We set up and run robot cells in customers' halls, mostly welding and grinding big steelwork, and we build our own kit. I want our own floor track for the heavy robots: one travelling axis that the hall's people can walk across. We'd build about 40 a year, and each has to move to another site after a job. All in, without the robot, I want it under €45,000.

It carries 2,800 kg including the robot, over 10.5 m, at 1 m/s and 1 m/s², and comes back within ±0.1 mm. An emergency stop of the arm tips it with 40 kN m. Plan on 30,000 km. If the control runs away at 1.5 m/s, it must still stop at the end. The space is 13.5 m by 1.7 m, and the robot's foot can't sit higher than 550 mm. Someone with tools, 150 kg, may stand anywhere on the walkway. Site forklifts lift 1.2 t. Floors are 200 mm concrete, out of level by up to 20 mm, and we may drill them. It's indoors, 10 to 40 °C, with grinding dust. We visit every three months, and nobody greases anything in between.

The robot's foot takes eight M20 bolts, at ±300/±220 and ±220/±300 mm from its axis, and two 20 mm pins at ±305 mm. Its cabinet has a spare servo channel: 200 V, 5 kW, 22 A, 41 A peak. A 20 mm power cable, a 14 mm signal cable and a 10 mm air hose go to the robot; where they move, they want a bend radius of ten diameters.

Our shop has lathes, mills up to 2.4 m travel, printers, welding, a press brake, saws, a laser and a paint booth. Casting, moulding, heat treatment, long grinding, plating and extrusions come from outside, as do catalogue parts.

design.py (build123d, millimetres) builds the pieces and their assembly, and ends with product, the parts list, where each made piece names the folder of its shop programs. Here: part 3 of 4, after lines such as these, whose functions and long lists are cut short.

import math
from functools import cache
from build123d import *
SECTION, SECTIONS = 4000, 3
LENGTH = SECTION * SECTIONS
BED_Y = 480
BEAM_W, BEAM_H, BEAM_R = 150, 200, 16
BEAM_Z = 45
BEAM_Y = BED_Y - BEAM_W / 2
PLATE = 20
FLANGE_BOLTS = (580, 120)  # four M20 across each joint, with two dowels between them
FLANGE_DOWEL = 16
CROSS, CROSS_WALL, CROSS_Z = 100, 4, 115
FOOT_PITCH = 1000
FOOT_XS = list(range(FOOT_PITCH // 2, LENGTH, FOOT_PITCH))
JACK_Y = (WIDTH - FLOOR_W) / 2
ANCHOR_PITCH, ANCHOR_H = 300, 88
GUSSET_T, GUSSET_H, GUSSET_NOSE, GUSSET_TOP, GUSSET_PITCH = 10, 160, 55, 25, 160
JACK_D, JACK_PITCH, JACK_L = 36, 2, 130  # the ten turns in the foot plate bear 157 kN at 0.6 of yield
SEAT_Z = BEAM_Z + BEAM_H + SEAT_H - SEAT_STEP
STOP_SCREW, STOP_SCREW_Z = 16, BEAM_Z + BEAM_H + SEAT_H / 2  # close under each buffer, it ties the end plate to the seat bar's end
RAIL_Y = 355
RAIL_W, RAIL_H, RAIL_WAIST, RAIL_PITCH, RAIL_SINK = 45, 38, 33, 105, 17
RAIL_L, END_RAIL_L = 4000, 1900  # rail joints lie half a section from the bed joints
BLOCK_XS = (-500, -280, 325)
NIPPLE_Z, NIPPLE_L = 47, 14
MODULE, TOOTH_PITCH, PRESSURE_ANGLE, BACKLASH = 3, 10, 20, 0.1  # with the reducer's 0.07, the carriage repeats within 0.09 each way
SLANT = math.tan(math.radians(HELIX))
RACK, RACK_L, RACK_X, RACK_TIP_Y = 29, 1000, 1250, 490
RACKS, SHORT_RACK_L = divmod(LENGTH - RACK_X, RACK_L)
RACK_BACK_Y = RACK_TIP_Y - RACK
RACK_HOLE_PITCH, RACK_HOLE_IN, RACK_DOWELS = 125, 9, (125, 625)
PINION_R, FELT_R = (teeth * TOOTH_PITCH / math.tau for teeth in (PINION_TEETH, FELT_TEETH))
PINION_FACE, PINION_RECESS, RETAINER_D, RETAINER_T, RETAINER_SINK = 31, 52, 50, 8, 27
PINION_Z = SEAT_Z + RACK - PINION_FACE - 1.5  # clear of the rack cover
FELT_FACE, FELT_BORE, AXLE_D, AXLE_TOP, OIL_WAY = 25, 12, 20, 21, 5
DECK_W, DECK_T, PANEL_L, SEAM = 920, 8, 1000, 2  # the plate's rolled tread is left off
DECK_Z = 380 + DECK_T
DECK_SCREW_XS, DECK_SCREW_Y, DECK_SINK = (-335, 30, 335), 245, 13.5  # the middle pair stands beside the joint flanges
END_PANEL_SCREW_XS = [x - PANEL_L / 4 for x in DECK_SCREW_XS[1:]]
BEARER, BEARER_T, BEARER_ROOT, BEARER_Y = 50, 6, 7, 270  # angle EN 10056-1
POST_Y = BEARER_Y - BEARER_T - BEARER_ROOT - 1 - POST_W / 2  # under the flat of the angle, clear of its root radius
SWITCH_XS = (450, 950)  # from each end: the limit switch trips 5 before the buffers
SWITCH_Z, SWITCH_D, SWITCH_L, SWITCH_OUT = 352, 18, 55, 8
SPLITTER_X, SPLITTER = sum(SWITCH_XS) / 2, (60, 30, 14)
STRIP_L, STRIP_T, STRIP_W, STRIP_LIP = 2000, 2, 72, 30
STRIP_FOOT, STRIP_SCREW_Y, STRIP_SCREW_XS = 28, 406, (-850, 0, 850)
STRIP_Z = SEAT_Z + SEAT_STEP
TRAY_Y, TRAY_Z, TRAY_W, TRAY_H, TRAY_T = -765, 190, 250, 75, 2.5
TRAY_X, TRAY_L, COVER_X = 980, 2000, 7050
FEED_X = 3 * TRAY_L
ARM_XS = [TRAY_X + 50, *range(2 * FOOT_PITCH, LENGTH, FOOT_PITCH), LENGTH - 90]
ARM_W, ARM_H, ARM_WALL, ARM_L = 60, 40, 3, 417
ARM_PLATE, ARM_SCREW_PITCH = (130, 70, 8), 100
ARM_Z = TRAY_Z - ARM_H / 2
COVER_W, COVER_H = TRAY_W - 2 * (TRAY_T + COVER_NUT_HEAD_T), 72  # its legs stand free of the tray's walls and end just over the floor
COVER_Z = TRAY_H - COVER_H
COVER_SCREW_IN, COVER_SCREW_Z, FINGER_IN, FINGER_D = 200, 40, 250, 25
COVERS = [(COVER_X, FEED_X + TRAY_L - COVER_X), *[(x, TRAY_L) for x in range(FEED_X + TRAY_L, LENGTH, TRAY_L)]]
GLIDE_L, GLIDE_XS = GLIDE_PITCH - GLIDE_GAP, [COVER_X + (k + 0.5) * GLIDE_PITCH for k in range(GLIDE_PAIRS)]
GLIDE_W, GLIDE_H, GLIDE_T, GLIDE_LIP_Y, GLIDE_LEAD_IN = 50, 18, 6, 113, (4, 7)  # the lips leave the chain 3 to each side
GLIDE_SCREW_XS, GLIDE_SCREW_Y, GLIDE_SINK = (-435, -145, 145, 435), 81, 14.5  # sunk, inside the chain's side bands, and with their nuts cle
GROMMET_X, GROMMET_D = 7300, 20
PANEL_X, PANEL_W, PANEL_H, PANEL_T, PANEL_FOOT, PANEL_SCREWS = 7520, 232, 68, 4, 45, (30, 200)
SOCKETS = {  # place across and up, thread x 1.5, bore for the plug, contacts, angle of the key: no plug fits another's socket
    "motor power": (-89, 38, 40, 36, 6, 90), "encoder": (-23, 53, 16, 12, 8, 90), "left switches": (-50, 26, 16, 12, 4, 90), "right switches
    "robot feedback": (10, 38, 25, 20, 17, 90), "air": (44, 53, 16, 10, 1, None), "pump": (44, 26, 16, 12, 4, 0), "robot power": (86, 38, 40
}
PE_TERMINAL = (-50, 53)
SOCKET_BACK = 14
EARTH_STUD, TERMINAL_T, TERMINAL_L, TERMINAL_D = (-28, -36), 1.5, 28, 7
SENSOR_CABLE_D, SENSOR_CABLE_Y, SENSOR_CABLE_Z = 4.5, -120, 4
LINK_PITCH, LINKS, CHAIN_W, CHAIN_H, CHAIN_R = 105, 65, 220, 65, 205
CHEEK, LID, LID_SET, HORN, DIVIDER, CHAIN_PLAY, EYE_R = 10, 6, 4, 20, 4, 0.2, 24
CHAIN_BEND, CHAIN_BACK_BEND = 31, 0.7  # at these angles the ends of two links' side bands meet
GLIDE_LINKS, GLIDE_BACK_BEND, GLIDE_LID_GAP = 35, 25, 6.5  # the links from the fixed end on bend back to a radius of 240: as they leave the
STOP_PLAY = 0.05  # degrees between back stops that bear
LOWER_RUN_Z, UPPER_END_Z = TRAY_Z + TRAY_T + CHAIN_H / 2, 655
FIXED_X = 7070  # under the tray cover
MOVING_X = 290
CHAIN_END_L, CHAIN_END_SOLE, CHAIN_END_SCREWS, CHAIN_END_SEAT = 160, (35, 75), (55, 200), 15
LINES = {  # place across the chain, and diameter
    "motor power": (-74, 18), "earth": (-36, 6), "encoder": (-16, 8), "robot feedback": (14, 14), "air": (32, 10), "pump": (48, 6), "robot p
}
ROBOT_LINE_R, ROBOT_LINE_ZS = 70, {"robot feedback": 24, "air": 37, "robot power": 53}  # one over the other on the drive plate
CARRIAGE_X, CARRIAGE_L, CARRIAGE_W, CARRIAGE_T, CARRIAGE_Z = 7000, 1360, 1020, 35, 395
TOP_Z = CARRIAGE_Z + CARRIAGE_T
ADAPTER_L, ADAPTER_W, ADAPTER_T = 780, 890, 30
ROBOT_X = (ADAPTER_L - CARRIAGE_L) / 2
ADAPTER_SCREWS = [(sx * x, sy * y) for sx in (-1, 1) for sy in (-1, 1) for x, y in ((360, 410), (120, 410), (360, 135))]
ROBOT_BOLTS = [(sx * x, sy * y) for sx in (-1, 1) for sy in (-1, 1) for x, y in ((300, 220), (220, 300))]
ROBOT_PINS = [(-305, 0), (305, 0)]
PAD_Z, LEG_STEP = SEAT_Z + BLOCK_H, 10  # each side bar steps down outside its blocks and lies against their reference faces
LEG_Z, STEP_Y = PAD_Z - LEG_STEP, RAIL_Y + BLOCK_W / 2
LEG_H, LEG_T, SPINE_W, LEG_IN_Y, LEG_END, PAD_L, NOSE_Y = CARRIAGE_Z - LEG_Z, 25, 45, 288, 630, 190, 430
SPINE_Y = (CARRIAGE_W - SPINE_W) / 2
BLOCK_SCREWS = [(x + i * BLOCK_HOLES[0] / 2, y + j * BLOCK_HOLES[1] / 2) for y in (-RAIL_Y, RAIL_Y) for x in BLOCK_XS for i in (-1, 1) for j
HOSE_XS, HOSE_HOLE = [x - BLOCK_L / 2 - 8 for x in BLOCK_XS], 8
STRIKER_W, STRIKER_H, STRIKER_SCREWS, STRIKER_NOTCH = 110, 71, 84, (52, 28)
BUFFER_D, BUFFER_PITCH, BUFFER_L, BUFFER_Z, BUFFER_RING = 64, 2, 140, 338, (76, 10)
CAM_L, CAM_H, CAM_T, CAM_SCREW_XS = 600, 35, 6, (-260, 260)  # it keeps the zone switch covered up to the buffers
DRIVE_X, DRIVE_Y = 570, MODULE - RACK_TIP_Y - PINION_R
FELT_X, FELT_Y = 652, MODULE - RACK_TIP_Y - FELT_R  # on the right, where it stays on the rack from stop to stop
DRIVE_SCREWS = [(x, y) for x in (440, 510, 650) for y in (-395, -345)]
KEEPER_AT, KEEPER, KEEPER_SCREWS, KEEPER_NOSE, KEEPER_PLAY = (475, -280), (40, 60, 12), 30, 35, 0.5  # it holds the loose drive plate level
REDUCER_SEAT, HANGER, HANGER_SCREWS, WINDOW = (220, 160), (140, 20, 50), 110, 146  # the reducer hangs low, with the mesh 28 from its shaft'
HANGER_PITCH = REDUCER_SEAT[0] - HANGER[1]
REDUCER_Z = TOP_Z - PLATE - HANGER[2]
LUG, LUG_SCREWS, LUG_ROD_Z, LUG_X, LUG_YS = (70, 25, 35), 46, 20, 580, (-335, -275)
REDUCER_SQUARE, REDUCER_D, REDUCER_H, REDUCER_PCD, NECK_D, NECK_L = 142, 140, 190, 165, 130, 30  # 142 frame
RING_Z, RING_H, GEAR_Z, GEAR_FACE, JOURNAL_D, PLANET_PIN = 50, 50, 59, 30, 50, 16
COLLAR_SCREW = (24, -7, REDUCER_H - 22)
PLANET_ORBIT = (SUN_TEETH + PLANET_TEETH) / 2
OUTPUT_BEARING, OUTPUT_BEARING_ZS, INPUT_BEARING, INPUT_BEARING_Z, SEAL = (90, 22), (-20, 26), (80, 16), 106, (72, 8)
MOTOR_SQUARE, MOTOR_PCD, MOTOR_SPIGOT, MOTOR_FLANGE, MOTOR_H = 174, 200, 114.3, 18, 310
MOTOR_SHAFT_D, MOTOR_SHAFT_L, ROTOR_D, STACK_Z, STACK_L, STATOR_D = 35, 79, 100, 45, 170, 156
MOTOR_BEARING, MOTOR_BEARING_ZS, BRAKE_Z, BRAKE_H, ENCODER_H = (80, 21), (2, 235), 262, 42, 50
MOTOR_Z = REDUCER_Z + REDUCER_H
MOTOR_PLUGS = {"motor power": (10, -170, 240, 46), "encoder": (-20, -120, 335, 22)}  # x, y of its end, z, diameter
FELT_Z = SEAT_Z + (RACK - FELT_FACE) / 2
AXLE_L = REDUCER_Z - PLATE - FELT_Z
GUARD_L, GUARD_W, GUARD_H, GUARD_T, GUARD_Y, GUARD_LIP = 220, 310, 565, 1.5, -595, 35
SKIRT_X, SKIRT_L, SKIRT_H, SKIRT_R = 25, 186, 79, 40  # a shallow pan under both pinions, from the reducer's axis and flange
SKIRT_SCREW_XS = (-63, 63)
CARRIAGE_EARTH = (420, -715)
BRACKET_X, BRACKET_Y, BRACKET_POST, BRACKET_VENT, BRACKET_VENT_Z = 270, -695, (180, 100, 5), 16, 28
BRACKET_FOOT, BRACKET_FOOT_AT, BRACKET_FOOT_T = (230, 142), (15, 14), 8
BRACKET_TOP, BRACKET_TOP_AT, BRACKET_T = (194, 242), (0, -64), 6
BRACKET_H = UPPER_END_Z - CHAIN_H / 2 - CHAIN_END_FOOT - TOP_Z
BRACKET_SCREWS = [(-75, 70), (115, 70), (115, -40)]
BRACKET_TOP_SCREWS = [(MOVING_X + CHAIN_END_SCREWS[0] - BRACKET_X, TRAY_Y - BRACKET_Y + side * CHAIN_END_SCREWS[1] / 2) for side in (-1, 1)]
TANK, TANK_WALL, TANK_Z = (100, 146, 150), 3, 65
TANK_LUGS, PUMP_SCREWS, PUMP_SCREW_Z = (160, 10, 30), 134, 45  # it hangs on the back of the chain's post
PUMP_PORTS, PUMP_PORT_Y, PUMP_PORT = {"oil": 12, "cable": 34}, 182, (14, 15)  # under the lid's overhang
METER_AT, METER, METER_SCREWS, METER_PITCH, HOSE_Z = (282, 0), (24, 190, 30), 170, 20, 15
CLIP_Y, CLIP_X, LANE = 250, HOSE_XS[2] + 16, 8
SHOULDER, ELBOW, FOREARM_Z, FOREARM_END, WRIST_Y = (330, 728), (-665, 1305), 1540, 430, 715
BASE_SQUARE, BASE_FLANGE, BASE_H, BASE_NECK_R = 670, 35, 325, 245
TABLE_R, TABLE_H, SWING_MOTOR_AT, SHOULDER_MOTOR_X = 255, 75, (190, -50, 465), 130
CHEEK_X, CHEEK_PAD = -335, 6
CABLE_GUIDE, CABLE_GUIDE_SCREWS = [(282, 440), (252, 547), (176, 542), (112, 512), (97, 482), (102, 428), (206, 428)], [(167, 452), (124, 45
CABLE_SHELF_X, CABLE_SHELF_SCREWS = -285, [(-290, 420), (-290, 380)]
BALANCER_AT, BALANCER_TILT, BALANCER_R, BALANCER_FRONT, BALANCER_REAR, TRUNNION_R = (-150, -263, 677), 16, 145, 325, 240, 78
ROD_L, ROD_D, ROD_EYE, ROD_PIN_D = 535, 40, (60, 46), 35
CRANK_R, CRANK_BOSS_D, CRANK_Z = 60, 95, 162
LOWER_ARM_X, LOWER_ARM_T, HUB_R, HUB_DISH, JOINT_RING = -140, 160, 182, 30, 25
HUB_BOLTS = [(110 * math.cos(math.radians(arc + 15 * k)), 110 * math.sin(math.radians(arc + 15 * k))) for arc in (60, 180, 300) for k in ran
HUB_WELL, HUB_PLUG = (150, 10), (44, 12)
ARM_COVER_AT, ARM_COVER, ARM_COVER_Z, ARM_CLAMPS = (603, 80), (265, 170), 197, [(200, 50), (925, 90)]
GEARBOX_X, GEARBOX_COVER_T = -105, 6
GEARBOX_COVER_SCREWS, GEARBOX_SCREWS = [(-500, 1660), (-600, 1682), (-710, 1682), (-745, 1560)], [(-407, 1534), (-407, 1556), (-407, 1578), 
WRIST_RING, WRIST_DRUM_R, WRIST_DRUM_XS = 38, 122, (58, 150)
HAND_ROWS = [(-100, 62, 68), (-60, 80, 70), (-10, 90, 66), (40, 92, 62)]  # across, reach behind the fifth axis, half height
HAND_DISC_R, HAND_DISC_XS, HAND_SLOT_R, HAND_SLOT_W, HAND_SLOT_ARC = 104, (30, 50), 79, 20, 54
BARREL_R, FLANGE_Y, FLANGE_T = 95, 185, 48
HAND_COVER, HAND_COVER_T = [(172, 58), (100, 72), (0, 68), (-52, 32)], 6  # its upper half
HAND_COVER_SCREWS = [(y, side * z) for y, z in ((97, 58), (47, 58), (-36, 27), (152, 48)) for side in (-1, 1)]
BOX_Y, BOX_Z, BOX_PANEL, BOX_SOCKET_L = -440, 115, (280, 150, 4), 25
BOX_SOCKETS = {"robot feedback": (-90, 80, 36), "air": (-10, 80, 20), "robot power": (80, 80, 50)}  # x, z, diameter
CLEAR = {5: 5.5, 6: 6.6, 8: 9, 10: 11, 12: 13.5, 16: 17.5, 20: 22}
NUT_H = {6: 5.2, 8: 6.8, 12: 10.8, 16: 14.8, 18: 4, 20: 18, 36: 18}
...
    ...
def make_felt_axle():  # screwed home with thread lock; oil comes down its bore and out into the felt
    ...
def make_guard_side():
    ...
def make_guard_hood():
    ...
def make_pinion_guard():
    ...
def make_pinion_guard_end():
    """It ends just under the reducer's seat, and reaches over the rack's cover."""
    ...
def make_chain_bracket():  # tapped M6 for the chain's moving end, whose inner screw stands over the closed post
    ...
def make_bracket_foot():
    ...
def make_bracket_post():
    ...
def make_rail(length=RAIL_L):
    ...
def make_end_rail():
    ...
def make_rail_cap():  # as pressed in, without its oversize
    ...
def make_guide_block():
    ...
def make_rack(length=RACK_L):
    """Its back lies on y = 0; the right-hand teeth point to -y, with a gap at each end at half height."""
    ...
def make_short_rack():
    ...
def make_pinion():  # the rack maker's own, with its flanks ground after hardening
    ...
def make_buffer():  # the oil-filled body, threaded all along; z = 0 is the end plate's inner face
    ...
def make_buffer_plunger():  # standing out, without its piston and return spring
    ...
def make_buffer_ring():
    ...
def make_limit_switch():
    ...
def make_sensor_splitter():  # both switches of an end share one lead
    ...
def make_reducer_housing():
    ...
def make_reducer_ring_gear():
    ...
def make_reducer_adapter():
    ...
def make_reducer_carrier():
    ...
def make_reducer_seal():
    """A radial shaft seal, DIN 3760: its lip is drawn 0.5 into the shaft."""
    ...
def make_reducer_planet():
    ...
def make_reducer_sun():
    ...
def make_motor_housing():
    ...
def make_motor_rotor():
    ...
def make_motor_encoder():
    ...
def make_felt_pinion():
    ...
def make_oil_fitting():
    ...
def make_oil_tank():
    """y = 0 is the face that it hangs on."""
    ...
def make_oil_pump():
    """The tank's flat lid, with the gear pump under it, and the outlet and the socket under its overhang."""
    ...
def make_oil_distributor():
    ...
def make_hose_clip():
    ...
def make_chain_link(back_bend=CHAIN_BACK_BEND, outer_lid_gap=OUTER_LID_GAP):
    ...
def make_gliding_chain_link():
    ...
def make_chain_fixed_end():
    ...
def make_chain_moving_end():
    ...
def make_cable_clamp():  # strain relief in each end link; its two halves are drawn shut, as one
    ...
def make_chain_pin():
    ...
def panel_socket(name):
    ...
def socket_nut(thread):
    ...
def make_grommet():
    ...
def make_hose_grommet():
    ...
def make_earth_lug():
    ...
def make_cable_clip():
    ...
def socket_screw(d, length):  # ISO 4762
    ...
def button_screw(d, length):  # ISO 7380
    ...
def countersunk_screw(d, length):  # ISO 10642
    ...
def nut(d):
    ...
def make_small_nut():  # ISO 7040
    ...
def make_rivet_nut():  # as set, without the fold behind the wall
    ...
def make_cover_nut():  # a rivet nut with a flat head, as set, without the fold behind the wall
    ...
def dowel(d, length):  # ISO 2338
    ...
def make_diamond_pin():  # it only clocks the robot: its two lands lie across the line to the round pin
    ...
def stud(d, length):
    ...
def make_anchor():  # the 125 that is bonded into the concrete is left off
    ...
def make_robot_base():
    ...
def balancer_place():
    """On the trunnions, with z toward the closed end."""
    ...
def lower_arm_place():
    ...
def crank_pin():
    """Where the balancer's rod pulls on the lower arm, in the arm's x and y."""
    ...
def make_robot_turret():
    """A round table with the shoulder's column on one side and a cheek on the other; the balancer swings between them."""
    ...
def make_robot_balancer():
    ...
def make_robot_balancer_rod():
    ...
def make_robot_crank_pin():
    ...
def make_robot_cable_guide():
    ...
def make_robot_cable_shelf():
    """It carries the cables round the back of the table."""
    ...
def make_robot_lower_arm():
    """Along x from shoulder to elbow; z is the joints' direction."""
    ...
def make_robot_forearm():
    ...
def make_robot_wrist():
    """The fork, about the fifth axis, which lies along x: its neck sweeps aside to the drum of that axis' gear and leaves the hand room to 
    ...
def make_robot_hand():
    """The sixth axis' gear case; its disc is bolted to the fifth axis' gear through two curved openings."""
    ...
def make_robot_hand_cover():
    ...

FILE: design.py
def make_robot_flange():  # ISO 9409-1-125-6-M10
    with BuildPart() as flange:
        Cylinder(BARREL_R, FLANGE_T, align=ON_Z)
        chamfer(flange.edges().sort_by(Axis.Z)[-1], 4)
        Cylinder(160 / 2, FLANGE_T + 8, align=ON_Z)
        with Locations((0, 0, FLANGE_T + 8)):
            Hole(80 / 2, 8)
            with PolarLocations(125 / 2, 6, 30):
                Hole(10 / 2, 16)
            with Locations((125 / 2, 0)):
                Hole(10 / 2, 10)
    return flange.part


def make_robot_motor():
    with BuildPart() as motor:
        with BuildSketch() as body:
            Rectangle(160, 160)
            chamfer(body.vertices(), 30)
        extrude(amount=260)
    return motor.part


def screw_head(d):
    with BuildPart() as head:
        add(socket_screw(d, d))
        split(bisect_by=Plane.XY)
    return head.part


def disc(d, height):
    with BuildPart() as part:
        Cylinder(d / 2, height, align=ON_Z)
        fillet(part.edges().sort_by(Axis.Z)[-1], height / 4)
    return part.part


# ---------------------------------------------------------------- the line of the drag chain
def back_stop(k):
    """How far pivot k bends back; each of its two links gives half."""
    return sum(GLIDE_BACK_BEND if link <= GLIDE_LINKS else CHAIN_BACK_BEND for link in (k, k + 1)) / 2

@cache
def bent_back(k):
    """Number, distance and bearing of the pivots beyond pivot k, seen along its next link, with all on their back stops for up to a third of a turn."""
    x, z, turn, pivots = 0, 0, 0, []
    for j in range(k + 1, LINKS + 1):
        if turn < math.tau / 3:
            x, z = x + LINK_PITCH * math.cos(turn), z + LINK_PITCH * math.sin(turn)
            pivots.append((j, math.hypot(x, z), math.atan2(z, x)))
            turn += math.radians(back_stop(j) - STOP_PLAY)
    return pivots


def glide_z(x):
    """The height of a pivot of the upper run where it glides: on the lower run, then up the rails' ramps and on their soles."""
    low, high = LOWER_RUN_Z + CHAIN_H, TRAY_Z + TRAY_H + GLIDE_T + CHAIN_H / 2
    return low + (high - low) * min(max((x - COVER_X) / LINK_PITCH + 2, 0), 1) + CHAIN_PLAY


def least_rise(k, x, z):
    """The lowest slope of the link after pivot k at which the rest of the chain still clears what it glides on and reaches the moving end."""
    heights = [((UPPER_END_Z if j == LINKS else glide_z(x + far)) - z, far, bearing) for j, far, bearing in bent_back(k)]
    return max(math.asin(min(max(height / far, -1), 1)) - bearing for height, far, bearing in heights)


def chain_pins(travel=0):
    """x and z of every pivot from the fixed end on: lower run, bend, and upper run, which hangs free over 3.5 m at most and then glides."""
    end, turn = CARRIAGE_X + MOVING_X + travel, 2 * math.asin(LINK_PITCH / 2 / CHAIN_R)

    def lay(loop):
        def point(s):
            if s < 0:
                return loop - s, LOWER_RUN_Z
            return loop - CHAIN_R * math.sin(s / CHAIN_R), LOWER_RUN_Z + CHAIN_R * (1 - math.cos(s / CHAIN_R))

        s = loop - FIXED_X
        pins = [point(s)]
        while s < CHAIN_R * math.pi / 2:
            for _ in range(6):
                s += LINK_PITCH - math.dist(point(s), pins[-1])
            pins.append(point(s))
        rise = math.pi - s / CHAIN_R + turn / 2
        for k in range(len(pins) - 1, LINKS):
            x, z = pins[-1]
            rise = max(rise - turn, least_rise(k, x, z))
            pins.append((x + LINK_PITCH * math.cos(rise), z + LINK_PITCH * math.sin(rise)))
        return pins

    loop = (FIXED_X + end + math.pi * CHAIN_R - LINKS * LINK_PITCH) / 2
    for _ in range(12):
        loop += (end - lay(loop)[-1][0]) / 2
    return lay(loop)


def chain_headings(travel=0):
    """How far each link has turned about +y from lying in the tray."""
    pins = chain_pins(travel)
    return [(math.degrees(math.atan2(b[1] - a[1], a[0] - b[0])) + 90) % 360 - 90 for a, b in zip(pins, pins[1:])]


def chain_bends(travel=0):
    headings = [0, *chain_headings(travel)]
    return [b - a for a, b in zip(headings, headings[1:])]


if __name__ == "__main__":
    # ------------------------------------------------------------ places
    TO_X, TO_LEFT, TO_Y, TO_NEAR, DOWN = Rot(0, 90, 0), Rot(0, -90, 0), Rot(-90, 0, 0), Rot(90, 0, 0), Rot(180, 0, 0)
    ACROSS = Plane.YZ.location
    HALF_TURN = Rot(0, 0, 180)
    sides = (Pos(), Pos(LENGTH, 0) * HALF_TURN)  # the far side and the right end are the near side and the left end, turned round
    middles = [(k + 0.5) * SECTION for k in range(SECTIONS)]
    strip_xs = [x + STRIP_L / 2 for x in range(0, LENGTH, STRIP_L)]
    near_seats, far_seats = ([Pos(x, 0) * Rot(0, 0, turn) * Pos(0, -BEAM_Y, SEAT_Z) for x in middles] for turn in (0, 180))
    beam_z = BEAM_Z + BEAM_H / 2
    feet = [Pos(x, 0) * Rot(0, 0, turn) * Pos(0, -JACK_Y) for x in FOOT_XS for turn in (0, 180)]
    anchors = [foot * Pos(*spot) for foot in feet for spot in grid(ANCHOR_PITCH, 0)]
    joints = [Pos(x, 0, beam_z) * ACROSS for x in range(SECTION, LENGTH, SECTION)]
    joint_bolts = [face * Pos(*spot) for face in (*joints, *[end * Pos(0, 0, beam_z) * ACROSS for end in sides]) for spot in grid(*FLANGE_BOLTS)]
    end_rail_x = SECTION - (RAIL_L + END_RAIL_L) / 2
    rails = [Pos(x, y, SEAT_Z) for y in (-RAIL_Y, RAIL_Y) for x in range(SECTION, LENGTH, SECTION)]
    end_rails = [Pos(x, y, SEAT_Z) for y in (-RAIL_Y, RAIL_Y) for x in (end_rail_x, LENGTH - end_rail_x)]
    rail_tops = [rail * Pos(x, 0, RAIL_H) for run, length in ((rails, RAIL_L), (end_rails, END_RAIL_L)) for rail in run for x in rail_holes(length)]
    racks = [Pos(RACK_X + k * RACK_L, -RACK_BACK_Y, SEAT_Z) for k in range(RACKS + 1)]
    rack_screws = [rack * Pos(x, -RACK_HOLE_IN, RACK - 9) for rack, length in zip(racks, [RACK_L] * RACKS + [SHORT_RACK_L]) for x in rack_holes(length)]
    panels = [Pos(x, 0, DECK_Z - DECK_T) for x in range(PANEL_L, LENGTH, PANEL_L)]
    end_panels = [end * Pos(PANEL_L / 4, 0, DECK_Z - DECK_T) for end in sides]
    panel_screws = [panel * Pos(x, y, DECK_T - 0.03) for run, xs in ((panels, DECK_SCREW_XS), (end_panels, END_PANEL_SCREW_XS)) for panel in run for x, y in deck_screws(xs)]
    trays = [(TRAY_X, TRAY_L - TRAY_X), *[(x, TRAY_L) for x in range(TRAY_L, LENGTH, TRAY_L)]]
    tray_floor = Pos(0, TRAY_Y, TRAY_Z + TRAY_T)
    socket_face = tray_floor * Pos(PANEL_X, 0) * ACROSS
    switches = [Pos(x, -BEARER_Y, SWITCH_Z) * TO_NEAR for inset in SWITCH_XS for x in (inset, LENGTH - inset)]
    splitters = [Pos(x, BEARER_T - BEARER_Y, SWITCH_Z) * TO_Y for x in (SPLITTER_X, LENGTH - SPLITTER_X)]
    car = Pos(CARRIAGE_X, 0)
    top = car * Pos(0, 0, TOP_Z)
    blocks = [car * Pos(x, y, SEAT_Z) for y in (-RAIL_Y, RAIL_Y) for x in BLOCK_XS]
    strikers = [car * Rot(0, 0, turn) * Pos(LEG_END, y, PAD_Z + LEG_T) * ACROSS for turn in (180, 0) for y in (RAIL_Y, -RAIL_Y)]
    flag = car * Pos(0, -LEG_IN_Y, PAD_Z + LEG_T) * TO_Y
    reducer = car * Pos(DRIVE_X, DRIVE_Y, REDUCER_Z)
    motor = reducer * Pos(0, 0, REDUCER_H)
    output = reducer * Rot(0, 0, 90 + math.degrees(((CARRIAGE_X + DRIVE_X - RACK_X) % TOOTH_PITCH + (SEAT_Z + RACK / 2 - PINION_Z) * SLANT) / PINION_R))
    pinion = output * Pos(0, 0, PINION_Z - REDUCER_Z)
    planets = [output * Rot(0, 0, turn) * Pos(PLANET_ORBIT, 0, GEAR_Z) for turn in (0, 120, 240)]
    axle = car * Pos(FELT_X, FELT_Y, FELT_Z)
    felt = axle * Rot(0, 0, 90 + math.degrees(((CARRIAGE_X + FELT_X - RACK_X) % TOOTH_PITCH + FELT_FACE / 2 * SLANT) / FELT_R))
    lugs = [top * Pos(LUG_X, y) for y in LUG_YS]
    keeper = top * Pos(*KEEPER_AT)
    guard = top * Pos(DRIVE_X, GUARD_Y)
    bracket = top * Pos(BRACKET_X, BRACKET_Y)
    tank = bracket * Pos(0, BRACKET_POST[1] / 2, TANK_Z)
    robot = top * Pos(ROBOT_X, 0, ADAPTER_T)
    lower_arm, balancer = robot * lower_arm_place(), robot * balancer_place()
    hubs = [robot * Pos(LOWER_ARM_X, *axis) * TO_LEFT for axis in (SHOULDER, ELBOW)]
    robot_motors = [robot * Pos(SWING_MOTOR_AT), robot * Pos(SHOULDER_MOTOR_X, *SHOULDER) * TO_X, robot * Pos(105, *ELBOW) * TO_X]
    wrist = robot * Pos(0, WRIST_Y, FOREARM_Z)
    box_panel = robot * Pos(0, BOX_Y - BOX_PANEL[2], BOX_Z) * TO_NEAR
    robot_screws = [
        *[lower_arm * Pos(x, y, ARM_COVER_Z) for x, y in grid(ARM_COVER[0] - 40, ARM_COVER[1] - 40, *ARM_COVER_AT) + [spot for clamp in ARM_CLAMPS for spot in grid(22, 96, *clamp)]],
        lower_arm * Pos(math.dist(SHOULDER, ELBOW), 0) * Pos(*HUB_PLUG, LOWER_ARM_T - HUB_DISH - HUB_WELL[1]),
        *[robot * Pos(x, *spot) * TO_LEFT for x, spots in ((CHEEK_X - CHEEK_PAD, CABLE_GUIDE_SCREWS), (CABLE_SHELF_X, CABLE_SHELF_SCREWS), (GEARBOX_X, GEARBOX_SCREWS),
                                                           (GEARBOX_X - GEARBOX_COVER_T, GEARBOX_COVER_SCREWS)) for spot in spots],
        *[box_panel * Pos(*spot) for spot in grid(BOX_PANEL[0] - 24, BOX_PANEL[1] - 24)],
    ]
    small_robot_screws = [wrist * Pos(HAND_ROWS[0][0] - HAND_COVER_T, *spot) * TO_LEFT for spot in HAND_COVER_SCREWS] + [balancer * Pos(x, 0, BALANCER_REAR + 8) for x in (-60, 60)]
    pivots = chain_pins()
    links = [Pos(x, TRAY_Y, z) * Rot(0, heading, 0) * HALF_TURN for (x, z), heading in zip(pivots, chain_headings())]
    fixed_end, moving_end = Pos(FIXED_X, TRAY_Y, LOWER_RUN_Z), car * Pos(MOVING_X, TRAY_Y, UPPER_END_Z)
    eyes = [fixed_end, *[link * Pos(LINK_PITCH, 0) for link in links]]
    feed_bolts = [tray_floor * Pos(FEED_X + x, y) for x, y in feed_holes()]
    bracket_bolts = [bracket * Pos(x, y, BRACKET_H) for x, y in BRACKET_TOP_SCREWS]

    buffers = [end * Pos(0, y, BUFFER_Z) * TO_X for end in sides for y in (-RAIL_Y, RAIL_Y)]
    tray_screws = [tray_floor * Pos(start + x, y) for start, length in trays for x, y in tray_holes(start, length)]
    cover_screws = [Pos(x, TRAY_Y, TRAY_Z + COVER_SCREW_Z) * way * Pos(0, 0, TRAY_W / 2) for x in cover_holes(0, LENGTH) for way in (TO_NEAR, TO_Y)]
    skirt = reducer * Pos(SKIRT_X, -REDUCER_SEAT[1] / 2, -SKIRT_H)
    glide_rails = [Pos(x, TRAY_Y, TRAY_Z + TRAY_H) * Rot(0, 0, turn) for x in GLIDE_XS for turn in (0, 180)]
    glide_bolts = [rail * Pos(x, GLIDE_SCREW_Y) for rail in glide_rails for x in GLIDE_SCREW_XS]
    hanger_bolts = [reducer * Pos(x, y, -PLATE) * DOWN for x, y in grid(HANGER_PITCH, HANGER_SCREWS)]
    sockets = {name: socket_face * Pos(y, z) for name, (y, z, *_) in SOCKETS.items()}
    pe_terminal = socket_face * Pos(*PE_TERMINAL)
    earth_stud = tray_floor * Pos(PANEL_X, 0) * Pos(*EARTH_STUD, PANEL_T)
    earth_lugs = [top * Pos(*CARRIAGE_EARTH) * Rot(0, 0, -90), Pos(GROMMET_X, -BED_Y, ARM_Z) * TO_NEAR * Rot(0, 0, -90), earth_stud * HALF_TURN, earth_stud * Pos(0, 0, TERMINAL_T) * Rot(0, 0, 120)]
    clipped = [k for k, x in enumerate(FOOT_XS) if FOOT_PITCH < x < LENGTH - FOOT_PITCH and abs(x - GROMMET_X) > FOOT_PITCH / 2]

    def each(piece, places):
        return [place * piece for place in places]

    def on(frame, points, z=0):
        return [frame * Pos(x, y, z) for x, y in points]

    def behind_sockets(thread):
        return [place * Pos(0, 0, -PANEL_T) for name, place in sockets.items() if SOCKETS[name][2] == thread]

    assembly = Compound(children=[
        Pos(middles[0], -BEAM_Y, beam_z) * make_left_beam(),  # Left beam-1
        Pos(middles[1], -BEAM_Y, beam_z) * make_middle_beam(),  # Middle beam-1
        Pos(middles[2], -BEAM_Y, beam_z) * make_right_beam(),  # Right beam-1
        *each(make_beam(), [Pos(x, BEAM_Y, beam_z) for x in middles]),  # Beam
        *each(make_joint_flange(), [Pos(x, 0, beam_z) * Rot(0, 0, turn) * Pos(-SECTION / 2, 0) * ACROSS for x in middles for turn in (0, 180)]),  # Joint flange
        *each(make_crosspiece(), [Pos(x, 0, CROSS_Z) for x in FOOT_XS]),  # Crosspiece
        *each(make_left_seat_bar(), near_seats),  # Left seat bar
        *each(make_right_seat_bar(), near_seats),  # Right seat bar
        *each(make_far_left_seat_bar(), far_seats),  # Far left seat bar
        *each(make_far_right_seat_bar(), far_seats),  # Far right seat bar
        *each(make_deck_post(), [Pos(x, side * POST_Y, CROSS_Z + CROSS / 2) for x in FOOT_XS for side in (-1, 1)]),  # Deck post
        *each(make_deck_bearer(), [Pos(x, 0) * Rot(0, 0, turn) * Pos(0, BEARER_Y, DECK_Z - DECK_T) * DOWN for x in middles for turn in (180, 0)]),  # Deck bearer
        *each(make_foot_plate(), [foot * Pos(0, 0, BEAM_Z - PLATE) for foot in feet]),  # Foot plate
        *each(make_gusset(), [foot * Pos(x + GUSSET_T / 2, JACK_Y - BED_Y, BEAM_Z) * HALF_TURN * ACROSS for foot in feet for x, _ in grid(GUSSET_PITCH, 0)]),  # Gusset
        *each(make_floor_plate(), feet),  # Floor plate
        *each(make_jack_screw(), [foot * Pos(0, 0, PLATE) for foot in feet]),  # Jack screw
        *each(nut(JACK_D), [foot * Pos(0, 0, BEAM_Z) for foot in feet]),  # Jack lock nut
        *each(socket_screw(16, 130), [foot * Pos(0, 0, PLATE + JACK_L - 17) for foot in feet]),  # Hold-down screw
        *each(make_anchor(), anchors),  # Anchor
        *each(ring(*WASHER[16]), [anchor * Pos(0, 0, PLATE) for anchor in anchors]),  # Anchor washer
        *each(nut(16), [anchor * Pos(0, 0, PLATE + WASHER[16][2]) for anchor in anchors]),  # Anchor nut
        *each(dowel(FLANGE_DOWEL, 2 * PLATE), [place for joint in joints for place in on(joint, grid(FLANGE_BOLTS[0], 0), -PLATE)]),  # Joint dowel
        *each(socket_screw(20, 65), [bolt * Pos(0, 0, -PLATE) * DOWN for bolt in joint_bolts]),  # Joint bolt
        *each(nut(20), [bolt * Pos(0, 0, PLATE) for bolt in joint_bolts]),  # Joint nut
        *each(make_end_plate(), [end * Pos(-PLATE, 0) * ACROSS for end in sides]),  # End plate
        *each(socket_screw(STOP_SCREW, 45), [end * Pos(-PLATE, *spot) * TO_LEFT for end in sides for spot in stop_screws()]),  # Stop screw
        *each(make_buffer(), buffers),  # Buffer
        *each(make_buffer_plunger(), buffers),  # Buffer plunger
        *each(make_buffer_ring(), [buffer * Pos(0, 0, z) for z in (0, -PLATE - BUFFER_RING[1]) for buffer in buffers]),  # Buffer ring
        *each(make_rail(), rails),  # Rail
        *each(make_end_rail(), end_rails),  # End rail
        *each(socket_screw(12, 40), [hole * Pos(0, 0, -RAIL_SINK) for hole in rail_tops]),  # Rail screw
        *each(make_rail_cap(), rail_tops),  # Rail cap
        *each(make_rack(), racks[:-1]),  # Rack
        racks[-1] * make_short_rack(),  # Short rack-1
        *each(socket_screw(8, 30), rack_screws),  # Rack screw
        *each(dowel(8, 40), [rack * Pos(x, -RACK_HOLE_IN, -12) for rack in racks for x in RACK_DOWELS]),  # Rack dowel
        Pos(strip_xs[0], 0, STRIP_Z) * make_first_rack_cover(),  # First rack cover-1
        *each(make_rack_cover(), [Pos(x, 0, STRIP_Z) for x in strip_xs[1:]]),  # Rack cover
        *each(make_edge_strip(), [sides[1] * Pos(x, 0, STRIP_Z) for x in strip_xs]),  # Edge strip
        *each(button_screw(6, 12), [side * Pos(x + dx, -STRIP_SCREW_Y, STRIP_Z + STRIP_T) for side in sides for x in strip_xs for dx in STRIP_SCREW_XS]),  # Strip screw
        *each(make_limit_switch(), [switch * Pos(0, 0, SWITCH_OUT) for switch in switches]),  # Limit switch
        *each(nut(SWITCH_D), [switch * Pos(0, 0, z) for z in (0, -BEARER_T - NUT_H[SWITCH_D]) for switch in switches]),  # Sensor nut
        *each(make_sensor_splitter(), splitters),  # Sensor splitter
        *each(socket_screw(6, 20), [splitter * Pos(0, 0, SPLITTER[2]) for splitter in splitters]),  # Splitter screw
        *each(make_deck_panel(), panels),  # Deck panel
        *each(make_deck_end_panel(), end_panels),  # Deck end panel
        *each(countersunk_screw(6, 16), panel_screws),  # Deck screw
        *each(make_arm_plate(), [Pos(x, -BED_Y, ARM_Z) * TO_NEAR for x in ARM_XS]),  # Arm plate
        *each(make_tray_arm(), [Pos(x, -BED_Y - ARM_PLATE[2], ARM_Z) for x in ARM_XS]),  # Tray arm
        *each(socket_screw(8, 20), [Pos(x, y, ARM_Z) * TO_NEAR for arm in ARM_XS for x, y in grid(ARM_SCREW_PITCH, 0, arm, -BED_Y - ARM_PLATE[2])]),  # Arm screw
        Pos(TRAY_X, TRAY_Y, TRAY_Z) * make_first_tray(),  # First tray-1
        *each(make_tray(), [Pos(x, TRAY_Y, TRAY_Z) for x, _ in trays[1:] if x < FEED_X]),  # Tray
        Pos(FEED_X, TRAY_Y, TRAY_Z) * make_feed_tray(),  # Feed tray-1
        Pos(FEED_X + TRAY_L, TRAY_Y, TRAY_Z) * make_duct_tray(),  # Duct tray-1
        Pos(LENGTH - TRAY_L, TRAY_Y, TRAY_Z) * make_last_tray(),  # Last tray-1
        *each(make_rivet_nut(), [screw * Pos(0, 0, -TRAY_T) for screw in tray_screws]),  # Rivet nut
        *each(button_screw(6, 16), tray_screws),  # Tray screw
        Pos(COVERS[2][0], TRAY_Y, TRAY_Z + COVER_Z) * make_tray_cover(),  # Tray cover-1
        Pos(COVERS[1][0], TRAY_Y, TRAY_Z + COVER_Z) * make_glide_cover(),  # Glide cover-1
        *each(make_glide_rail(), glide_rails),  # Glide rail
        *each(countersunk_screw(6, 20), [bolt * Pos(0, 0, GLIDE_T - (GLIDE_SINK - DECK_SINK) / 2 - 0.03) for bolt in glide_bolts]),  # Glide screw
        *each(make_small_nut(), [bolt * Pos(0, 0, -TRAY_T) * DOWN for bolt in glide_bolts]),  # Glide nut
        Pos(COVER_X, TRAY_Y, TRAY_Z + COVER_Z) * make_feed_cover(),  # Feed cover-1
        *each(make_cover_nut(), [screw * Pos(0, 0, (COVER_W - TRAY_W) / 2) for screw in cover_screws]),  # Cover rivet nut
        *each(button_screw(6, 16), cover_screws),  # Cover screw
        tray_floor * Pos(PANEL_X, 0) * make_connector_plate(),  # Connector plate-1
        sockets["motor power"] * panel_socket("motor power"),  # Motor socket-1
        sockets["robot power"] * panel_socket("robot power"),  # Power socket-1
        sockets["robot feedback"] * panel_socket("robot feedback"),  # Feedback socket-1
        sockets["encoder"] * panel_socket("encoder"),  # Signal socket-1
        sockets["left switches"] * panel_socket("left switches"),  # Left limit socket-1
        sockets["right switches"] * panel_socket("right switches"),  # Right limit socket-1
        sockets["pump"] * panel_socket("pump"),  # Pump socket-1
        sockets["air"] * panel_socket("air"),  # Air union-1
        *each(socket_nut(40), behind_sockets(40)),  # Large socket nut
        behind_sockets(25)[0] * socket_nut(25),  # Feedback socket nut-1
        *each(socket_nut(16), behind_sockets(16)),  # Small socket nut
        pe_terminal * Pos(0, 0, -PANEL_T) * DOWN * socket_screw(8, 30),  # PE terminal screw-1
        *each(nut(8), [pe_terminal * Pos(0, 0, z) for z in (0, NUT_H[8] + 2 * WASHER[8][2])]),  # PE terminal nut
        *each(ring(*WASHER[8]), [pe_terminal * Pos(0, 0, NUT_H[8] + k * WASHER[8][2]) for k in range(2)]),  # PE terminal washer
        Pos(GROMMET_X, TRAY_Y, TRAY_Z) * make_grommet(),  # Grommet-1
        *each(make_cable_clip(), [Pos(FOOT_XS[k], SENSOR_CABLE_Y, CROSS_Z + CROSS / 2) for k in clipped]),  # Cable clip
        *each(make_earth_lug(), earth_lugs),  # Earth lug
        *each(socket_screw(8, 12), [lug * Pos(0, 0, TERMINAL_T) for lug in earth_lugs[:2]]),  # Earth screw, thread lock
        earth_lugs[3] * Pos(0, 0, TERMINAL_T) * socket_screw(8, 20),  # Earth stud-1
        earth_stud * Pos(0, 0, -PANEL_T - TRAY_T) * DOWN * nut(8),  # Earth nut-1
        *each(socket_screw(6, 16), [bolt * Pos(0, 0, PANEL_T) for bolt in feed_bolts[2:]]),  # Connector plate screw
        *each(socket_screw(6, 30), [bolt * Pos(0, 0, CHAIN_END_SEAT) for bolt in feed_bolts[:2]]),  # Chain screw
        *each(socket_screw(6, 25), [bolt * Pos(0, 0, CHAIN_END_SEAT) for bolt in bracket_bolts]),  # Moving end screw, thread lock
        *each(make_small_nut(), [bolt * Pos(0, 0, -TRAY_T) * DOWN for bolt in feed_bolts]),  # Small nut
        fixed_end * make_chain_fixed_end(),  # Chain fixed end-1
        *each(make_gliding_chain_link(), links[:GLIDE_LINKS]),  # Gliding chain link
        *each(make_chain_link(), links[GLIDE_LINKS:]),  # Chain link
        *each(make_chain_pin(), [eye * way * Pos(0, 0, CHAIN_W / 2) for eye in eyes for way in (TO_NEAR, TO_Y)]),  # Chain pin
        moving_end * make_chain_moving_end(),  # Chain moving end-1
        *each(make_cable_clamp(), [end * Pos(CHAIN_END_SOLE[1], 0) for end in (fixed_end, moving_end)]),  # Cable clamp
        *each(make_guide_block(), blocks),  # Guide block
        car * Pos(0, 0, LEG_Z) * make_near_side_bar(),  # Near side bar-1
        car * Pos(0, 0, LEG_Z) * make_far_side_bar(),  # Far side bar-1
        *each(socket_screw(12, 30), on(car, BLOCK_SCREWS, PAD_Z + LEG_T - 13)),  # Block screw
        *each(make_striker(), strikers),  # Striker
        *each(socket_screw(10, 35), [place for striker in strikers for place in on(striker, grid(STRIKER_SCREWS, 0, 0, -LEG_T / 2), PLATE)]),  # Striker screw
        flag * make_switch_flag(),  # Switch flag-1
        *each(countersunk_screw(6, 16), [flag * Pos(x, LEG_T / 2, CAM_T - 0.03) for x in CAM_SCREW_XS]),  # Flag screw
        car * Pos(0, 0, CARRIAGE_Z) * make_carriage_plate(),  # Carriage plate-1
        *each(socket_screw(16, 65), on(top, carriage_holes()["clear", CLEAR[16]])),  # Carriage screw
        *each(dowel(12, 50), [top * Pos(x, y, -25 - CARRIAGE_T * (abs(y) == SPINE_Y)) for x, y in carriage_holes()["dowel", 12]]),  # Carriage dowel
        top * Pos(ROBOT_X, 0) * make_robot_adapter(),  # Robot adapter-1
        *each(socket_screw(16, 45), on(robot, ADAPTER_SCREWS, -17)),  # Adapter screw
        robot * Pos(*ROBOT_PINS[0], -ADAPTER_T) * dowel(20, 50),  # Robot pin-1
        robot * Pos(*ROBOT_PINS[1], -ADAPTER_T) * make_diamond_pin(),  # Diamond pin-1
        *each(ring(*WASHER[20]), on(robot, ROBOT_BOLTS, BASE_FLANGE)),  # Robot washer
        *each(socket_screw(20, 65), on(robot, ROBOT_BOLTS, BASE_FLANGE + WASHER[20][2])),  # Robot bolt
        top * Pos(0, 0, -PLATE) * make_drive_plate(),  # Drive plate-1
        *each(ring(*WASHER[12]), on(top, DRIVE_SCREWS)),  # Drive washer
        *each(socket_screw(12, 35), on(top, DRIVE_SCREWS, WASHER[12][2])),  # Drive screw
        keeper * make_drive_keeper(),  # Drive keeper-1
        *each(socket_screw(8, 25), on(keeper, grid(0, KEEPER_SCREWS), KEEPER[2])),  # Keeper screw
        *each(make_mesh_lug(), lugs),  # Mesh lug
        *each(socket_screw(8, 45), [place for lug in lugs for place in on(lug, grid(LUG_SCREWS, 0), LUG[2])]),  # Lug screw
        top * Pos(LUG_X, sum(LUG_YS) / 2 + 65, LUG_ROD_Z) * TO_Y * stud(12, 130),  # Mesh stud-1
        *each(nut(12), [lug * Pos(0, 0, LUG_ROD_Z) * way * Pos(0, 0, LUG[1] / 2) for lug in lugs for way in (TO_NEAR, TO_Y)]),  # Mesh nut
        reducer * Pos(0, 0, -PLATE) * make_reducer_seat(),  # Reducer seat-1
        *each(make_seat_hanger(), on(reducer * Rot(0, 0, 90), grid(0, HANGER_PITCH))),  # Seat hanger
        *each(ring(*WASHER[10]), hanger_bolts),  # Hanger washer
        *each(socket_screw(10, 90), [bolt * Pos(0, 0, WASHER[10][2]) for bolt in hanger_bolts]),  # Hanger screw
        reducer * make_reducer_housing(),  # Reducer housing-1
        reducer * Pos(0, 0, RING_Z) * make_reducer_ring_gear(),  # Reducer ring gear-1
        reducer * make_reducer_adapter(),  # Reducer adapter-1
        *each(ring(JOURNAL_D, *OUTPUT_BEARING), [reducer * Pos(0, 0, z) for z in OUTPUT_BEARING_ZS]),  # Reducer output bearing
        reducer * Pos(0, 0, INPUT_BEARING_Z) * ring(JOURNAL_D, *INPUT_BEARING),  # Reducer input bearing-1
        reducer * Pos(0, 0, -NECK_L + 1) * make_reducer_seal(),  # Reducer seal-1

        output * make_reducer_carrier(),  # Reducer carrier-1
        *each(make_reducer_planet(), planets),  # Reducer planet
        reducer * make_reducer_sun(),  # Reducer sun-1
        reducer * Pos(COLLAR_SCREW) * TO_NEAR * socket_screw(8, 20),  # Collar screw-1
        *each(socket_screw(10, 25), [place * DOWN for place in on(reducer, square_on(REDUCER_PCD), 11 - PLATE)]),  # Reducer screw
        pinion * Pos(0, 0, PINION_FACE) * make_pinion_spacer(),  # Pinion spacer-1
        pinion * make_pinion(),  # Pinion-1
        pinion * DOWN * make_pinion_retainer(),  # Pinion retainer-1
        pinion * Pos(0, 0, 0.06) * DOWN * countersunk_screw(12, 30),  # Pinion screw, thread lock-1
        motor * make_motor_housing(),  # Motor housing-1
        motor * Pos(0, 0, STACK_Z) * ring(ROTOR_D + 2, STATOR_D, STACK_L),  # Motor stator-1
        motor * make_motor_rotor(),  # Motor rotor-1
        *each(ring(MOTOR_SHAFT_D, *MOTOR_BEARING), [motor * Pos(0, 0, z) for z in MOTOR_BEARING_ZS]),  # Motor bearing
        motor * Pos(0, 0, BRAKE_Z) * ring(MOTOR_SHAFT_D + 1, 130, BRAKE_H),  # Motor brake-1
        motor * Pos(0, 0, MOTOR_H) * make_motor_encoder(),  # Motor encoder-1
        *each(socket_screw(12, 40), on(motor, square_on(MOTOR_PCD), MOTOR_FLANGE)),  # Motor screw
        axle * make_felt_axle(),  # Felt axle-1
        felt * make_felt_pinion(),  # Felt pinion-1
        axle * DOWN * ring(*WASHER[6]),  # Axle washer-1
        axle * DOWN * Pos(0, 0, WASHER[6][2]) * button_screw(6, 12),  # Axle screw, thread lock-1
        axle * Pos(0, 0, AXLE_L + AXLE_TOP) * make_oil_fitting(),  # Oil fitting-1
        tank * make_oil_tank(),  # Oil tank-1
        tank * Pos(0, 0, TANK[2]) * make_oil_pump(),  # Oil pump-1
        *each(socket_screw(6, 16), [tank * Pos(x, y, PUMP_SCREW_Z) * TO_Y for x, y in grid(PUMP_SCREWS, 0, 0, TANK_LUGS[1])]),  # Tank screw, thread lock
        top * Pos(*METER_AT) * make_oil_distributor(),  # Oil distributor-1
        *each(socket_screw(6, 40), on(top, grid(0, METER_SCREWS, *METER_AT), METER[2])),  # Distributor screw
        *each(make_hose_clip(), on(top, grid(0, 2 * CLIP_Y, CLIP_X))),  # Hose clip
        *each(socket_screw(6, 16), on(top, grid(0, 2 * CLIP_Y, CLIP_X), 8)),  # Clip screw
        *each(make_guard_side(), [guard * Rot(0, 0, turn) * Pos(GUARD_L / 2, 0) for turn in (180, 0)]),  # Guard side
        guard * make_guard_hood(),  # Guard hood-1
        guard * Pos(FELT_X - DRIVE_X, GUARD_W / 2, HOSE_Z) * TO_Y * make_hose_grommet(),  # Hose grommet-1
        skirt * make_pinion_guard(),  # Pinion guard-1
        *each(make_pinion_guard_end(), [skirt * Pos(x, 0) * ACROSS for x in (-SKIRT_L / 2 - GUARD_T, SKIRT_L / 2)]),  # Pinion guard end
        *each(button_screw(6, 12), on(top, guard_screws(), GUARD_T) + [skirt * Pos(x, -GUARD_T, SKIRT_H - PLATE / 2) * TO_NEAR for x in SKIRT_SCREW_XS]),  # Guard screw, thread lock
        bracket * make_bracket_foot(),  # Bracket foot-1
        bracket * Pos(0, 0, BRACKET_FOOT_T) * make_bracket_post(),  # Bracket post-1
        bracket * Pos(0, 0, BRACKET_H - BRACKET_T) * make_chain_bracket(),  # Chain bracket-1
        *each(socket_screw(8, 20), on(bracket, BRACKET_SCREWS, BRACKET_FOOT_T)),  # Bracket screw, thread lock
        robot * make_robot_base(),  # Robot base-1
        robot * make_robot_turret(),  # Robot turret-1
        lower_arm * make_robot_lower_arm(),  # Robot lower arm-1
        robot * make_robot_forearm(),  # Robot forearm-1
        balancer * make_robot_balancer(),  # Robot balancer-1
        balancer * Pos(0, 0, -ROD_L) * make_robot_balancer_rod(),  # Robot balancer rod-1
        lower_arm * Pos(*crank_pin(), CRANK_Z) * make_robot_crank_pin(),  # Robot crank pin-1
        robot * make_robot_cable_guide(),  # Robot cable guide-1
        robot * make_robot_cable_shelf(),  # Robot cable shelf-1
        wrist * make_robot_wrist(),  # Robot wrist-1
        wrist * Pos(HAND_DISC_XS[1], 0) * TO_X * ring(60, 2 * HAND_DISC_R - 8, WRIST_DRUM_XS[0] - HAND_DISC_XS[1]),  # Robot wrist gear-1
        wrist * make_robot_hand(),  # Robot hand-1
        wrist * make_robot_hand_cover(),  # Robot hand cover-1
        *each(ring(200, 2 * HUB_R - 6, JOINT_RING), [hub * DOWN for hub in hubs]),  # Robot joint ring
        *each(screw_head(16), [place for x in (0, math.dist(SHOULDER, ELBOW)) for place in on(lower_arm * Pos(x, 0), HUB_BOLTS, LOWER_ARM_T - HUB_DISH)]),  # Robot hub bolt head
        *each(screw_head(10), robot_screws),  # Robot screw head
        *each(screw_head(6), small_robot_screws),  # Robot small screw head
        robot * Pos(0, FOREARM_END, FOREARM_Z) * TO_Y * ring(100, 232, WRIST_RING),  # Robot wrist ring-1
        wrist * Pos(0, FLANGE_Y) * TO_Y * make_robot_flange(),  # Robot flange-1
        robot * Pos(CHEEK_X - CHEEK_PAD, *BALANCER_AT[1:]) * TO_LEFT * disc(105, 8),  # Robot trunnion-1
        *each(make_robot_motor(), robot_motors),  # Robot servo
        *each(disc(120, 60), [place * Pos(0, 0, 260) for place in robot_motors]),  # Robot servo cap
    ])

    # ------------------------------------------------------------ names
    def copies(piece, last, first=1, step=1):
        return [f"{piece}-{k}" for k in range(first, last + 1, step)]

    def one(*pieces):
        return [f"{piece}-1" for piece in pieces]

    def xyz(place, *offset):
        return [round(v, 3) for v in (place * Pos(*offset)).position]

    def thread(male, d, pitch, start, end):
        return {"male": male, "d": d, "pitch": pitch, "from": list(start), "to": list(end)}

    def made(material, finish, *pieces):
        return {piece: {"folder": piece.lower().replace(" ", "_"), "material": material, "finish": finish} for piece in pieces}

    def bought(name, material, finish, grams, *threads):
        return {"bought": name, "material": material, "finish": finish, "grams": grams, **({"threads": list(threads)} if threads else {})}

    def standard(name, finish, *pieces):
        return {piece: {"bought": name, "finish": finish} for piece in pieces}

    S235, S355 = "mild steel S235", "structural steel S355"
    GREY, YELLOW, BLACK, ZINC, BLACKENED = "#a3aaa3 paint", "#efb92e paint", "#2f3130 paint", "zinc steel", "blackened steel"
    GUIDE = "roller profile rail and carriage 45, long, flanged, 114 kN (305 kN static, 8.2 kN m in roll)"
    RACK_NAME = "helical rack module 3, 29 x 29, hardened and ground, quality 6"
    PINION_NAME = "helical pinion module 3, 30 teeth, left hand, case hardened and ground, quality 6, splined bore DIN 5480 N40 x 2 x 18"
    BUFFER = "hydraulic safety shock absorber M64 x 2, stroke 50, 3.4 kJ"
    REDUCER = "planetary reducer 142, 10:1, 450 N m, 5 arcmin, splined shaft W40"
    SERVO = "AC servo motor 200 V 5 kW, 24 N m rated at 2000 rpm (72 N m peak), IP65, with 35 N m brake and absolute encoder"
    CHAIN = "drag chain 45 x 180 for gliding, pitch 105, radius 200, the 35 links at its fixed end with reverse bend"
    PUMP_NAME = "automatic oil pump 24 V 20 W with 2 l tank"
    ROBOT = "six-axis industrial robot, 210 kg at the wrist, 2655 reach"
    robot_parts = {  # finish, copies, kilograms each
        "Robot base": (BLACK, 1, 230), "Robot turret": (YELLOW, 1, 235), "Robot lower arm": (YELLOW, 1, 140), "Robot forearm": (YELLOW, 1, 170),
        "Robot balancer": (YELLOW, 1, 97), "Robot balancer rod": ("chrome", 1, 3), "Robot crank pin": (BLACK, 1, 2), "Robot cable guide": (YELLOW, 1, 1), "Robot cable shelf": (YELLOW, 1, 2),
        "Robot wrist": (YELLOW, 1, 40), "Robot wrist gear": (BLACK, 1, 2), "Robot hand": (YELLOW, 1, 27), "Robot hand cover": (YELLOW, 1, 1),
        "Robot joint ring": (BLACK, 2, 15), "Robot hub bolt head": (BLACKENED, 2 * len(HUB_BOLTS), 0.04), "Robot wrist ring": (BLACK, 1, 6),
        "Robot flange": (BLACK, 1, 6), "Robot trunnion": (BLACK, 1, 0.5), "Robot servo": (BLACK, 3, 31), "Robot servo cap": ("#c0281e plastic", 3, 0.5),
        "Robot screw head": (BLACKENED, len(robot_screws), 0.01), "Robot small screw head": (BLACKENED, len(small_robot_screws), 0.003),
    }
    robot_copies = [copy for piece, (_, count, _) in robot_parts.items() for copy in copies(piece, count)]
    reducer_fixed = one("Reducer housing", "Reducer ring gear", "Reducer adapter", "Reducer input bearing", "Reducer seal") + copies("Reducer output bearing", 2)
    motor_fixed = one("Motor housing", "Motor stator", "Motor brake", "Motor encoder") + copies("Motor bearing", 2)
    beams = [beam for k, near in enumerate(("Left beam", "Middle beam", "Right beam")) for beam in (f"{near}-1", f"Beam-{k + 1}")]
    chain_links = copies("Gliding chain link", GLIDE_LINKS) + copies("Chain link", LINKS - GLIDE_LINKS)
    FEET, FEET_EACH, ARMS = len(feet), len(feet) // SECTIONS, len(ARM_XS)
    rack_in_mesh = f"Rack-{(CARRIAGE_X + DRIVE_X - RACK_X) // RACK_L + 1}"  # the pinions run along all racks in turn

    # ------------------------------------------------------------ joins: MAG fillet welds on the bed, TIG on the guards
    welds = []
    for k, beam in enumerate(beams):
        bars = [f"{bar} seat bar-{k // 2 + 1}" for bar in (("Far left", "Far right") if k % 2 else ("Left", "Right"))]
        welds.append(bars)  # gouged and welded right through into one bar; the groove is drawn filled
        welds += [(beam, other) for other in (*bars, *copies("Joint flange", k // 2 * 2 + 2, k // 2 * 2 + 1))]
    for k in range(FEET):
        row = k // FEET_EACH * 2 + k % 2
        plate, cross, post = f"Foot plate-{k + 1}", f"Crosspiece-{k // 2 + 1}", f"Deck post-{k + 1}"
        welds += [(plate, beams[row]), (cross, beams[row]), (post, cross), (post, f"Deck bearer-{row + 1}")]
        welds += [(gusset, other) for gusset in copies("Gusset", 2 * k + 2, 2 * k + 1) for other in (plate, beams[row])]
    welds += [(f"Deck bearer-{k + 1}", flange) for k in range(len(beams)) for flange in copies("Joint flange", k // 2 * 2 + 2, k // 2 * 2 + 1)]
    welds += [(end, "Pinion guard-1") for end in copies("Pinion guard end", 2)]
    welds += zip(copies("Tray arm", ARMS), copies("Arm plate", ARMS))
    welds += [("Guard side-1", "Guard hood-1"), ("Guard side-2", "Guard hood-1"), ("Bracket post-1", "Bracket foot-1"), ("Chain bracket-1", "Bracket post-1")]
    capped = [rail for piece, length in (("Rail", RAIL_L), ("End rail", END_RAIL_L)) for rail in copies(piece, 4) for _ in rail_holes(length)]
    glued = zip(copies("Cable clip", len(clipped)), [f"Crosspiece-{k + 1}" for k in clipped])
    covers = one("Feed cover", "Glide cover", "Tray cover")
    crimped = [(f"Rivet nut-{n + 1}", f"Tray arm-{k + 1}") for n, screw in enumerate(tray_screws) for k, x in enumerate(ARM_XS) if abs(screw.position.X - x) < ARM_W]
    crimped += [(f"Cover rivet nut-{n + 1}", covers[n // 4]) for n in range(len(cover_screws))]
    pressed = [  # the dowels are m6 pins driven into H7 holes, drawn at their nominal size; screws hold each of these joints
        *zip(copies("Rail cap", len(capped)), capped),
        *zip(copies("Rack dowel", 2 * len(racks)), [rack for rack in copies("Rack", RACKS) + one("Short rack") for _ in RACK_DOWELS]),
        *zip(copies("Joint dowel", 4), ("Joint flange-2", "Joint flange-2", "Joint flange-4", "Joint flange-4")),
        *[(pin, "Carriage plate-1") for pin in copies("Carriage dowel", 6)],
        *[(pin, "Robot adapter-1") for pin in one("Robot pin", "Diamond pin")],
    ]

    # ------------------------------------------------------------ cables and hoses
    X, LEFT, Y, NEAR, UP, UNDER = [1, 0, 0], [-1, 0, 0], [0, 1, 0], [0, -1, 0], [0, 0, 1], [0, 0, -1]

    def riding(x, y, z, way):
        return ["carriage", xyz(car, x, y, z), way]

    def socket_back(name):
        return xyz(sockets[name], 0, 0, -SOCKET_BACK)

    def in_chain(name):
        """From the fixed end through every link to the moving end."""
        lane = LINES[name][0]
        ways = [[round((b[0] - a[0]) / LINK_PITCH, 4), 0, round((b[1] - a[1]) / LINK_PITCH, 4)] for a, b in zip(pivots, pivots[1:])]
        run = [[f"link {k + 1}", xyz(link, LINK_PITCH / 2, -lane, 0), way] for k, (link, way) in enumerate(zip(links, ways))]
        return [*[["bed", xyz(fixed_end, x, lane, 0), LEFT] for x in (CHAIN_END_L, CHAIN_END_SOLE[0])], *run, *[["carriage", xyz(moving_end, x, lane, 0), X] for x in CHAIN_END_SOLE]]

    def fed(name):
        return [["bed", socket_back(name), LEFT], *in_chain(name)]

    def to_motor(name):
        """Straight out of the chain, and in at the guard's open side."""
        x, y, z, _ = MOTOR_PLUGS[name]
        return [*fed(name), riding(DRIVE_X - GUARD_L / 2, TRAY_Y + LINES[name][0], UPPER_END_Z, X), riding(DRIVE_X + x, DRIVE_Y + y, MOTOR_Z + z, Y)]

    def turned_down(name, radius):
        """Down out of the moving end, behind its sole."""
        return riding(MOVING_X + CHAIN_END_SOLE[1] + radius, TRAY_Y + LINES[name][0], UPPER_END_Z - radius, UNDER)

    def to_robot(name):
        """Between post and guard, round the post, under the oil tank and into the robot's connector box."""
        (socket_x, up, _), r = BOX_SOCKETS[name], ROBOT_LINE_R
        x, y, z = MOVING_X + CHAIN_END_SOLE[1] + r, TRAY_Y + LINES[name][0], TOP_Z + ROBOT_LINE_ZS[name]
        return [*fed(name), turned_down(name, r), riding(x, y, z + r, UNDER), riding(x, y + r, z, Y), riding(x - r, y + 2 * r, z, LEFT), riding(BRACKET_X - TANK[0] / 2, y + 2 * r, z, LEFT),
                riding(ROBOT_X + socket_x + r + 15, y + 2 * r, TOP_Z + ADAPTER_T + up, LEFT), riding(ROBOT_X + socket_x, BOX_Y - BOX_SOCKET_L, TOP_Z + ADAPTER_T + up, Y)]

    def pump_port(name, way, below=0):
        return ["carriage", xyz(tank, PUMP_PORTS[name], PUMP_PORT_Y, TANK[2] - PUMP_PORT[1] - below), way]

    def to_splitter(switch, splitter):
        """From the back of a switch, round the deck post, into the end of its splitter."""
        x, way = switch.position.X, math.copysign(1, splitter.position.X - switch.position.X)
        back = SWITCH_L - SWITCH_OUT - BEARER_Y
        return [["bed", [x, back, SWITCH_Z], Y], ["bed", [x + 40 * way, back + 30, SWITCH_Z], [way, 0, 0]], ["bed", xyz(splitter, -way * SPLITTER[0] / 2, 0, SPLITTER[2] / 2), [way, 0, 0]]]

    def from_splitter(name, splitter, way):
        """Inside the bed over the crosspieces, out under the near beam and up into the tray."""
        out, lie, along = GROMMET_X - 3 * way, CROSS_Z + CROSS / 2 + SENSOR_CABLE_Z, [way, 0, 0]
        route = [(xyz(splitter, 0, SPLITTER[1] / 2, SPLITTER[2] / 2), UNDER), ([splitter.position.X + 250 * way, SENSOR_CABLE_Y, lie], along), ([out - 150 * way - 150 * (way < 0), SENSOR_CABLE_Y, lie], along),
                 ([out, -280, 25], NEAR), ([out, -BED_Y - 30, 25], NEAR), ([out, TRAY_Y - 3, TRAY_Z - 20], UP), ([out, TRAY_Y - 3, TRAY_Z + 6], UP),
                 ([out + 45, TRAY_Y, socket_back(name)[2]], X), (socket_back(name), X)]
        return [["bed", point, heading] for point, heading in route]

    def to_block(side, k):
        """From the distributor over the carriage plate, down through the side bar and in to guide block k."""
        lane, hole, out, back = HOSE_XS[2] - (2 - k) * LANE, HOSE_XS[k], [0, side, 0], [0, -side, 0]
        edge, lie, high, low = side * (ADAPTER_W / 2 + (k + 1) * LANE), TOP_Z + 2.5, TOP_Z + HOSE_Z, LEG_Z - 12
        route = [riding(METER_AT[0] - METER[0], side * (k + 1) * METER_PITCH, high, LEFT), riding(lane, side * 120, lie, out), riding(lane, side * 410, lie, out)]
        if k < 2:
            route += [riding(lane - 40, edge, lie, LEFT), riding(hole + 70, edge, lie, LEFT)]
        return route + [riding(hole, side * (SPINE_Y - 15), high, out), riding(hole, side * SPINE_Y, TOP_Z, UNDER), riding(hole, side * SPINE_Y, LEG_Z + 1, UNDER),
                        riding(hole, side * (SPINE_Y - 15), low, back), riding(hole, side * STEP_Y, low, back), riding(hole, side * (RAIL_Y + NIPPLE_L / 2), SEAT_Z + NIPPLE_Z, back)]

    def at_lug(body, k, sense):
        """Out of the barrel of earth lug k (1), or into it (-1)."""
        return [body, xyz(earth_lugs[k], TERMINAL_L, 0, TERMINAL_D / 2), [round(sense * v, 3) for v in earth_lugs[k].x_axis.direction]]

    def sleeve(*points):
        return [["carriage", xyz(lower_arm, *point)] for point in points]

    def cable(d, finish, through):
        return {"d": d, "finish": finish, "through": through}
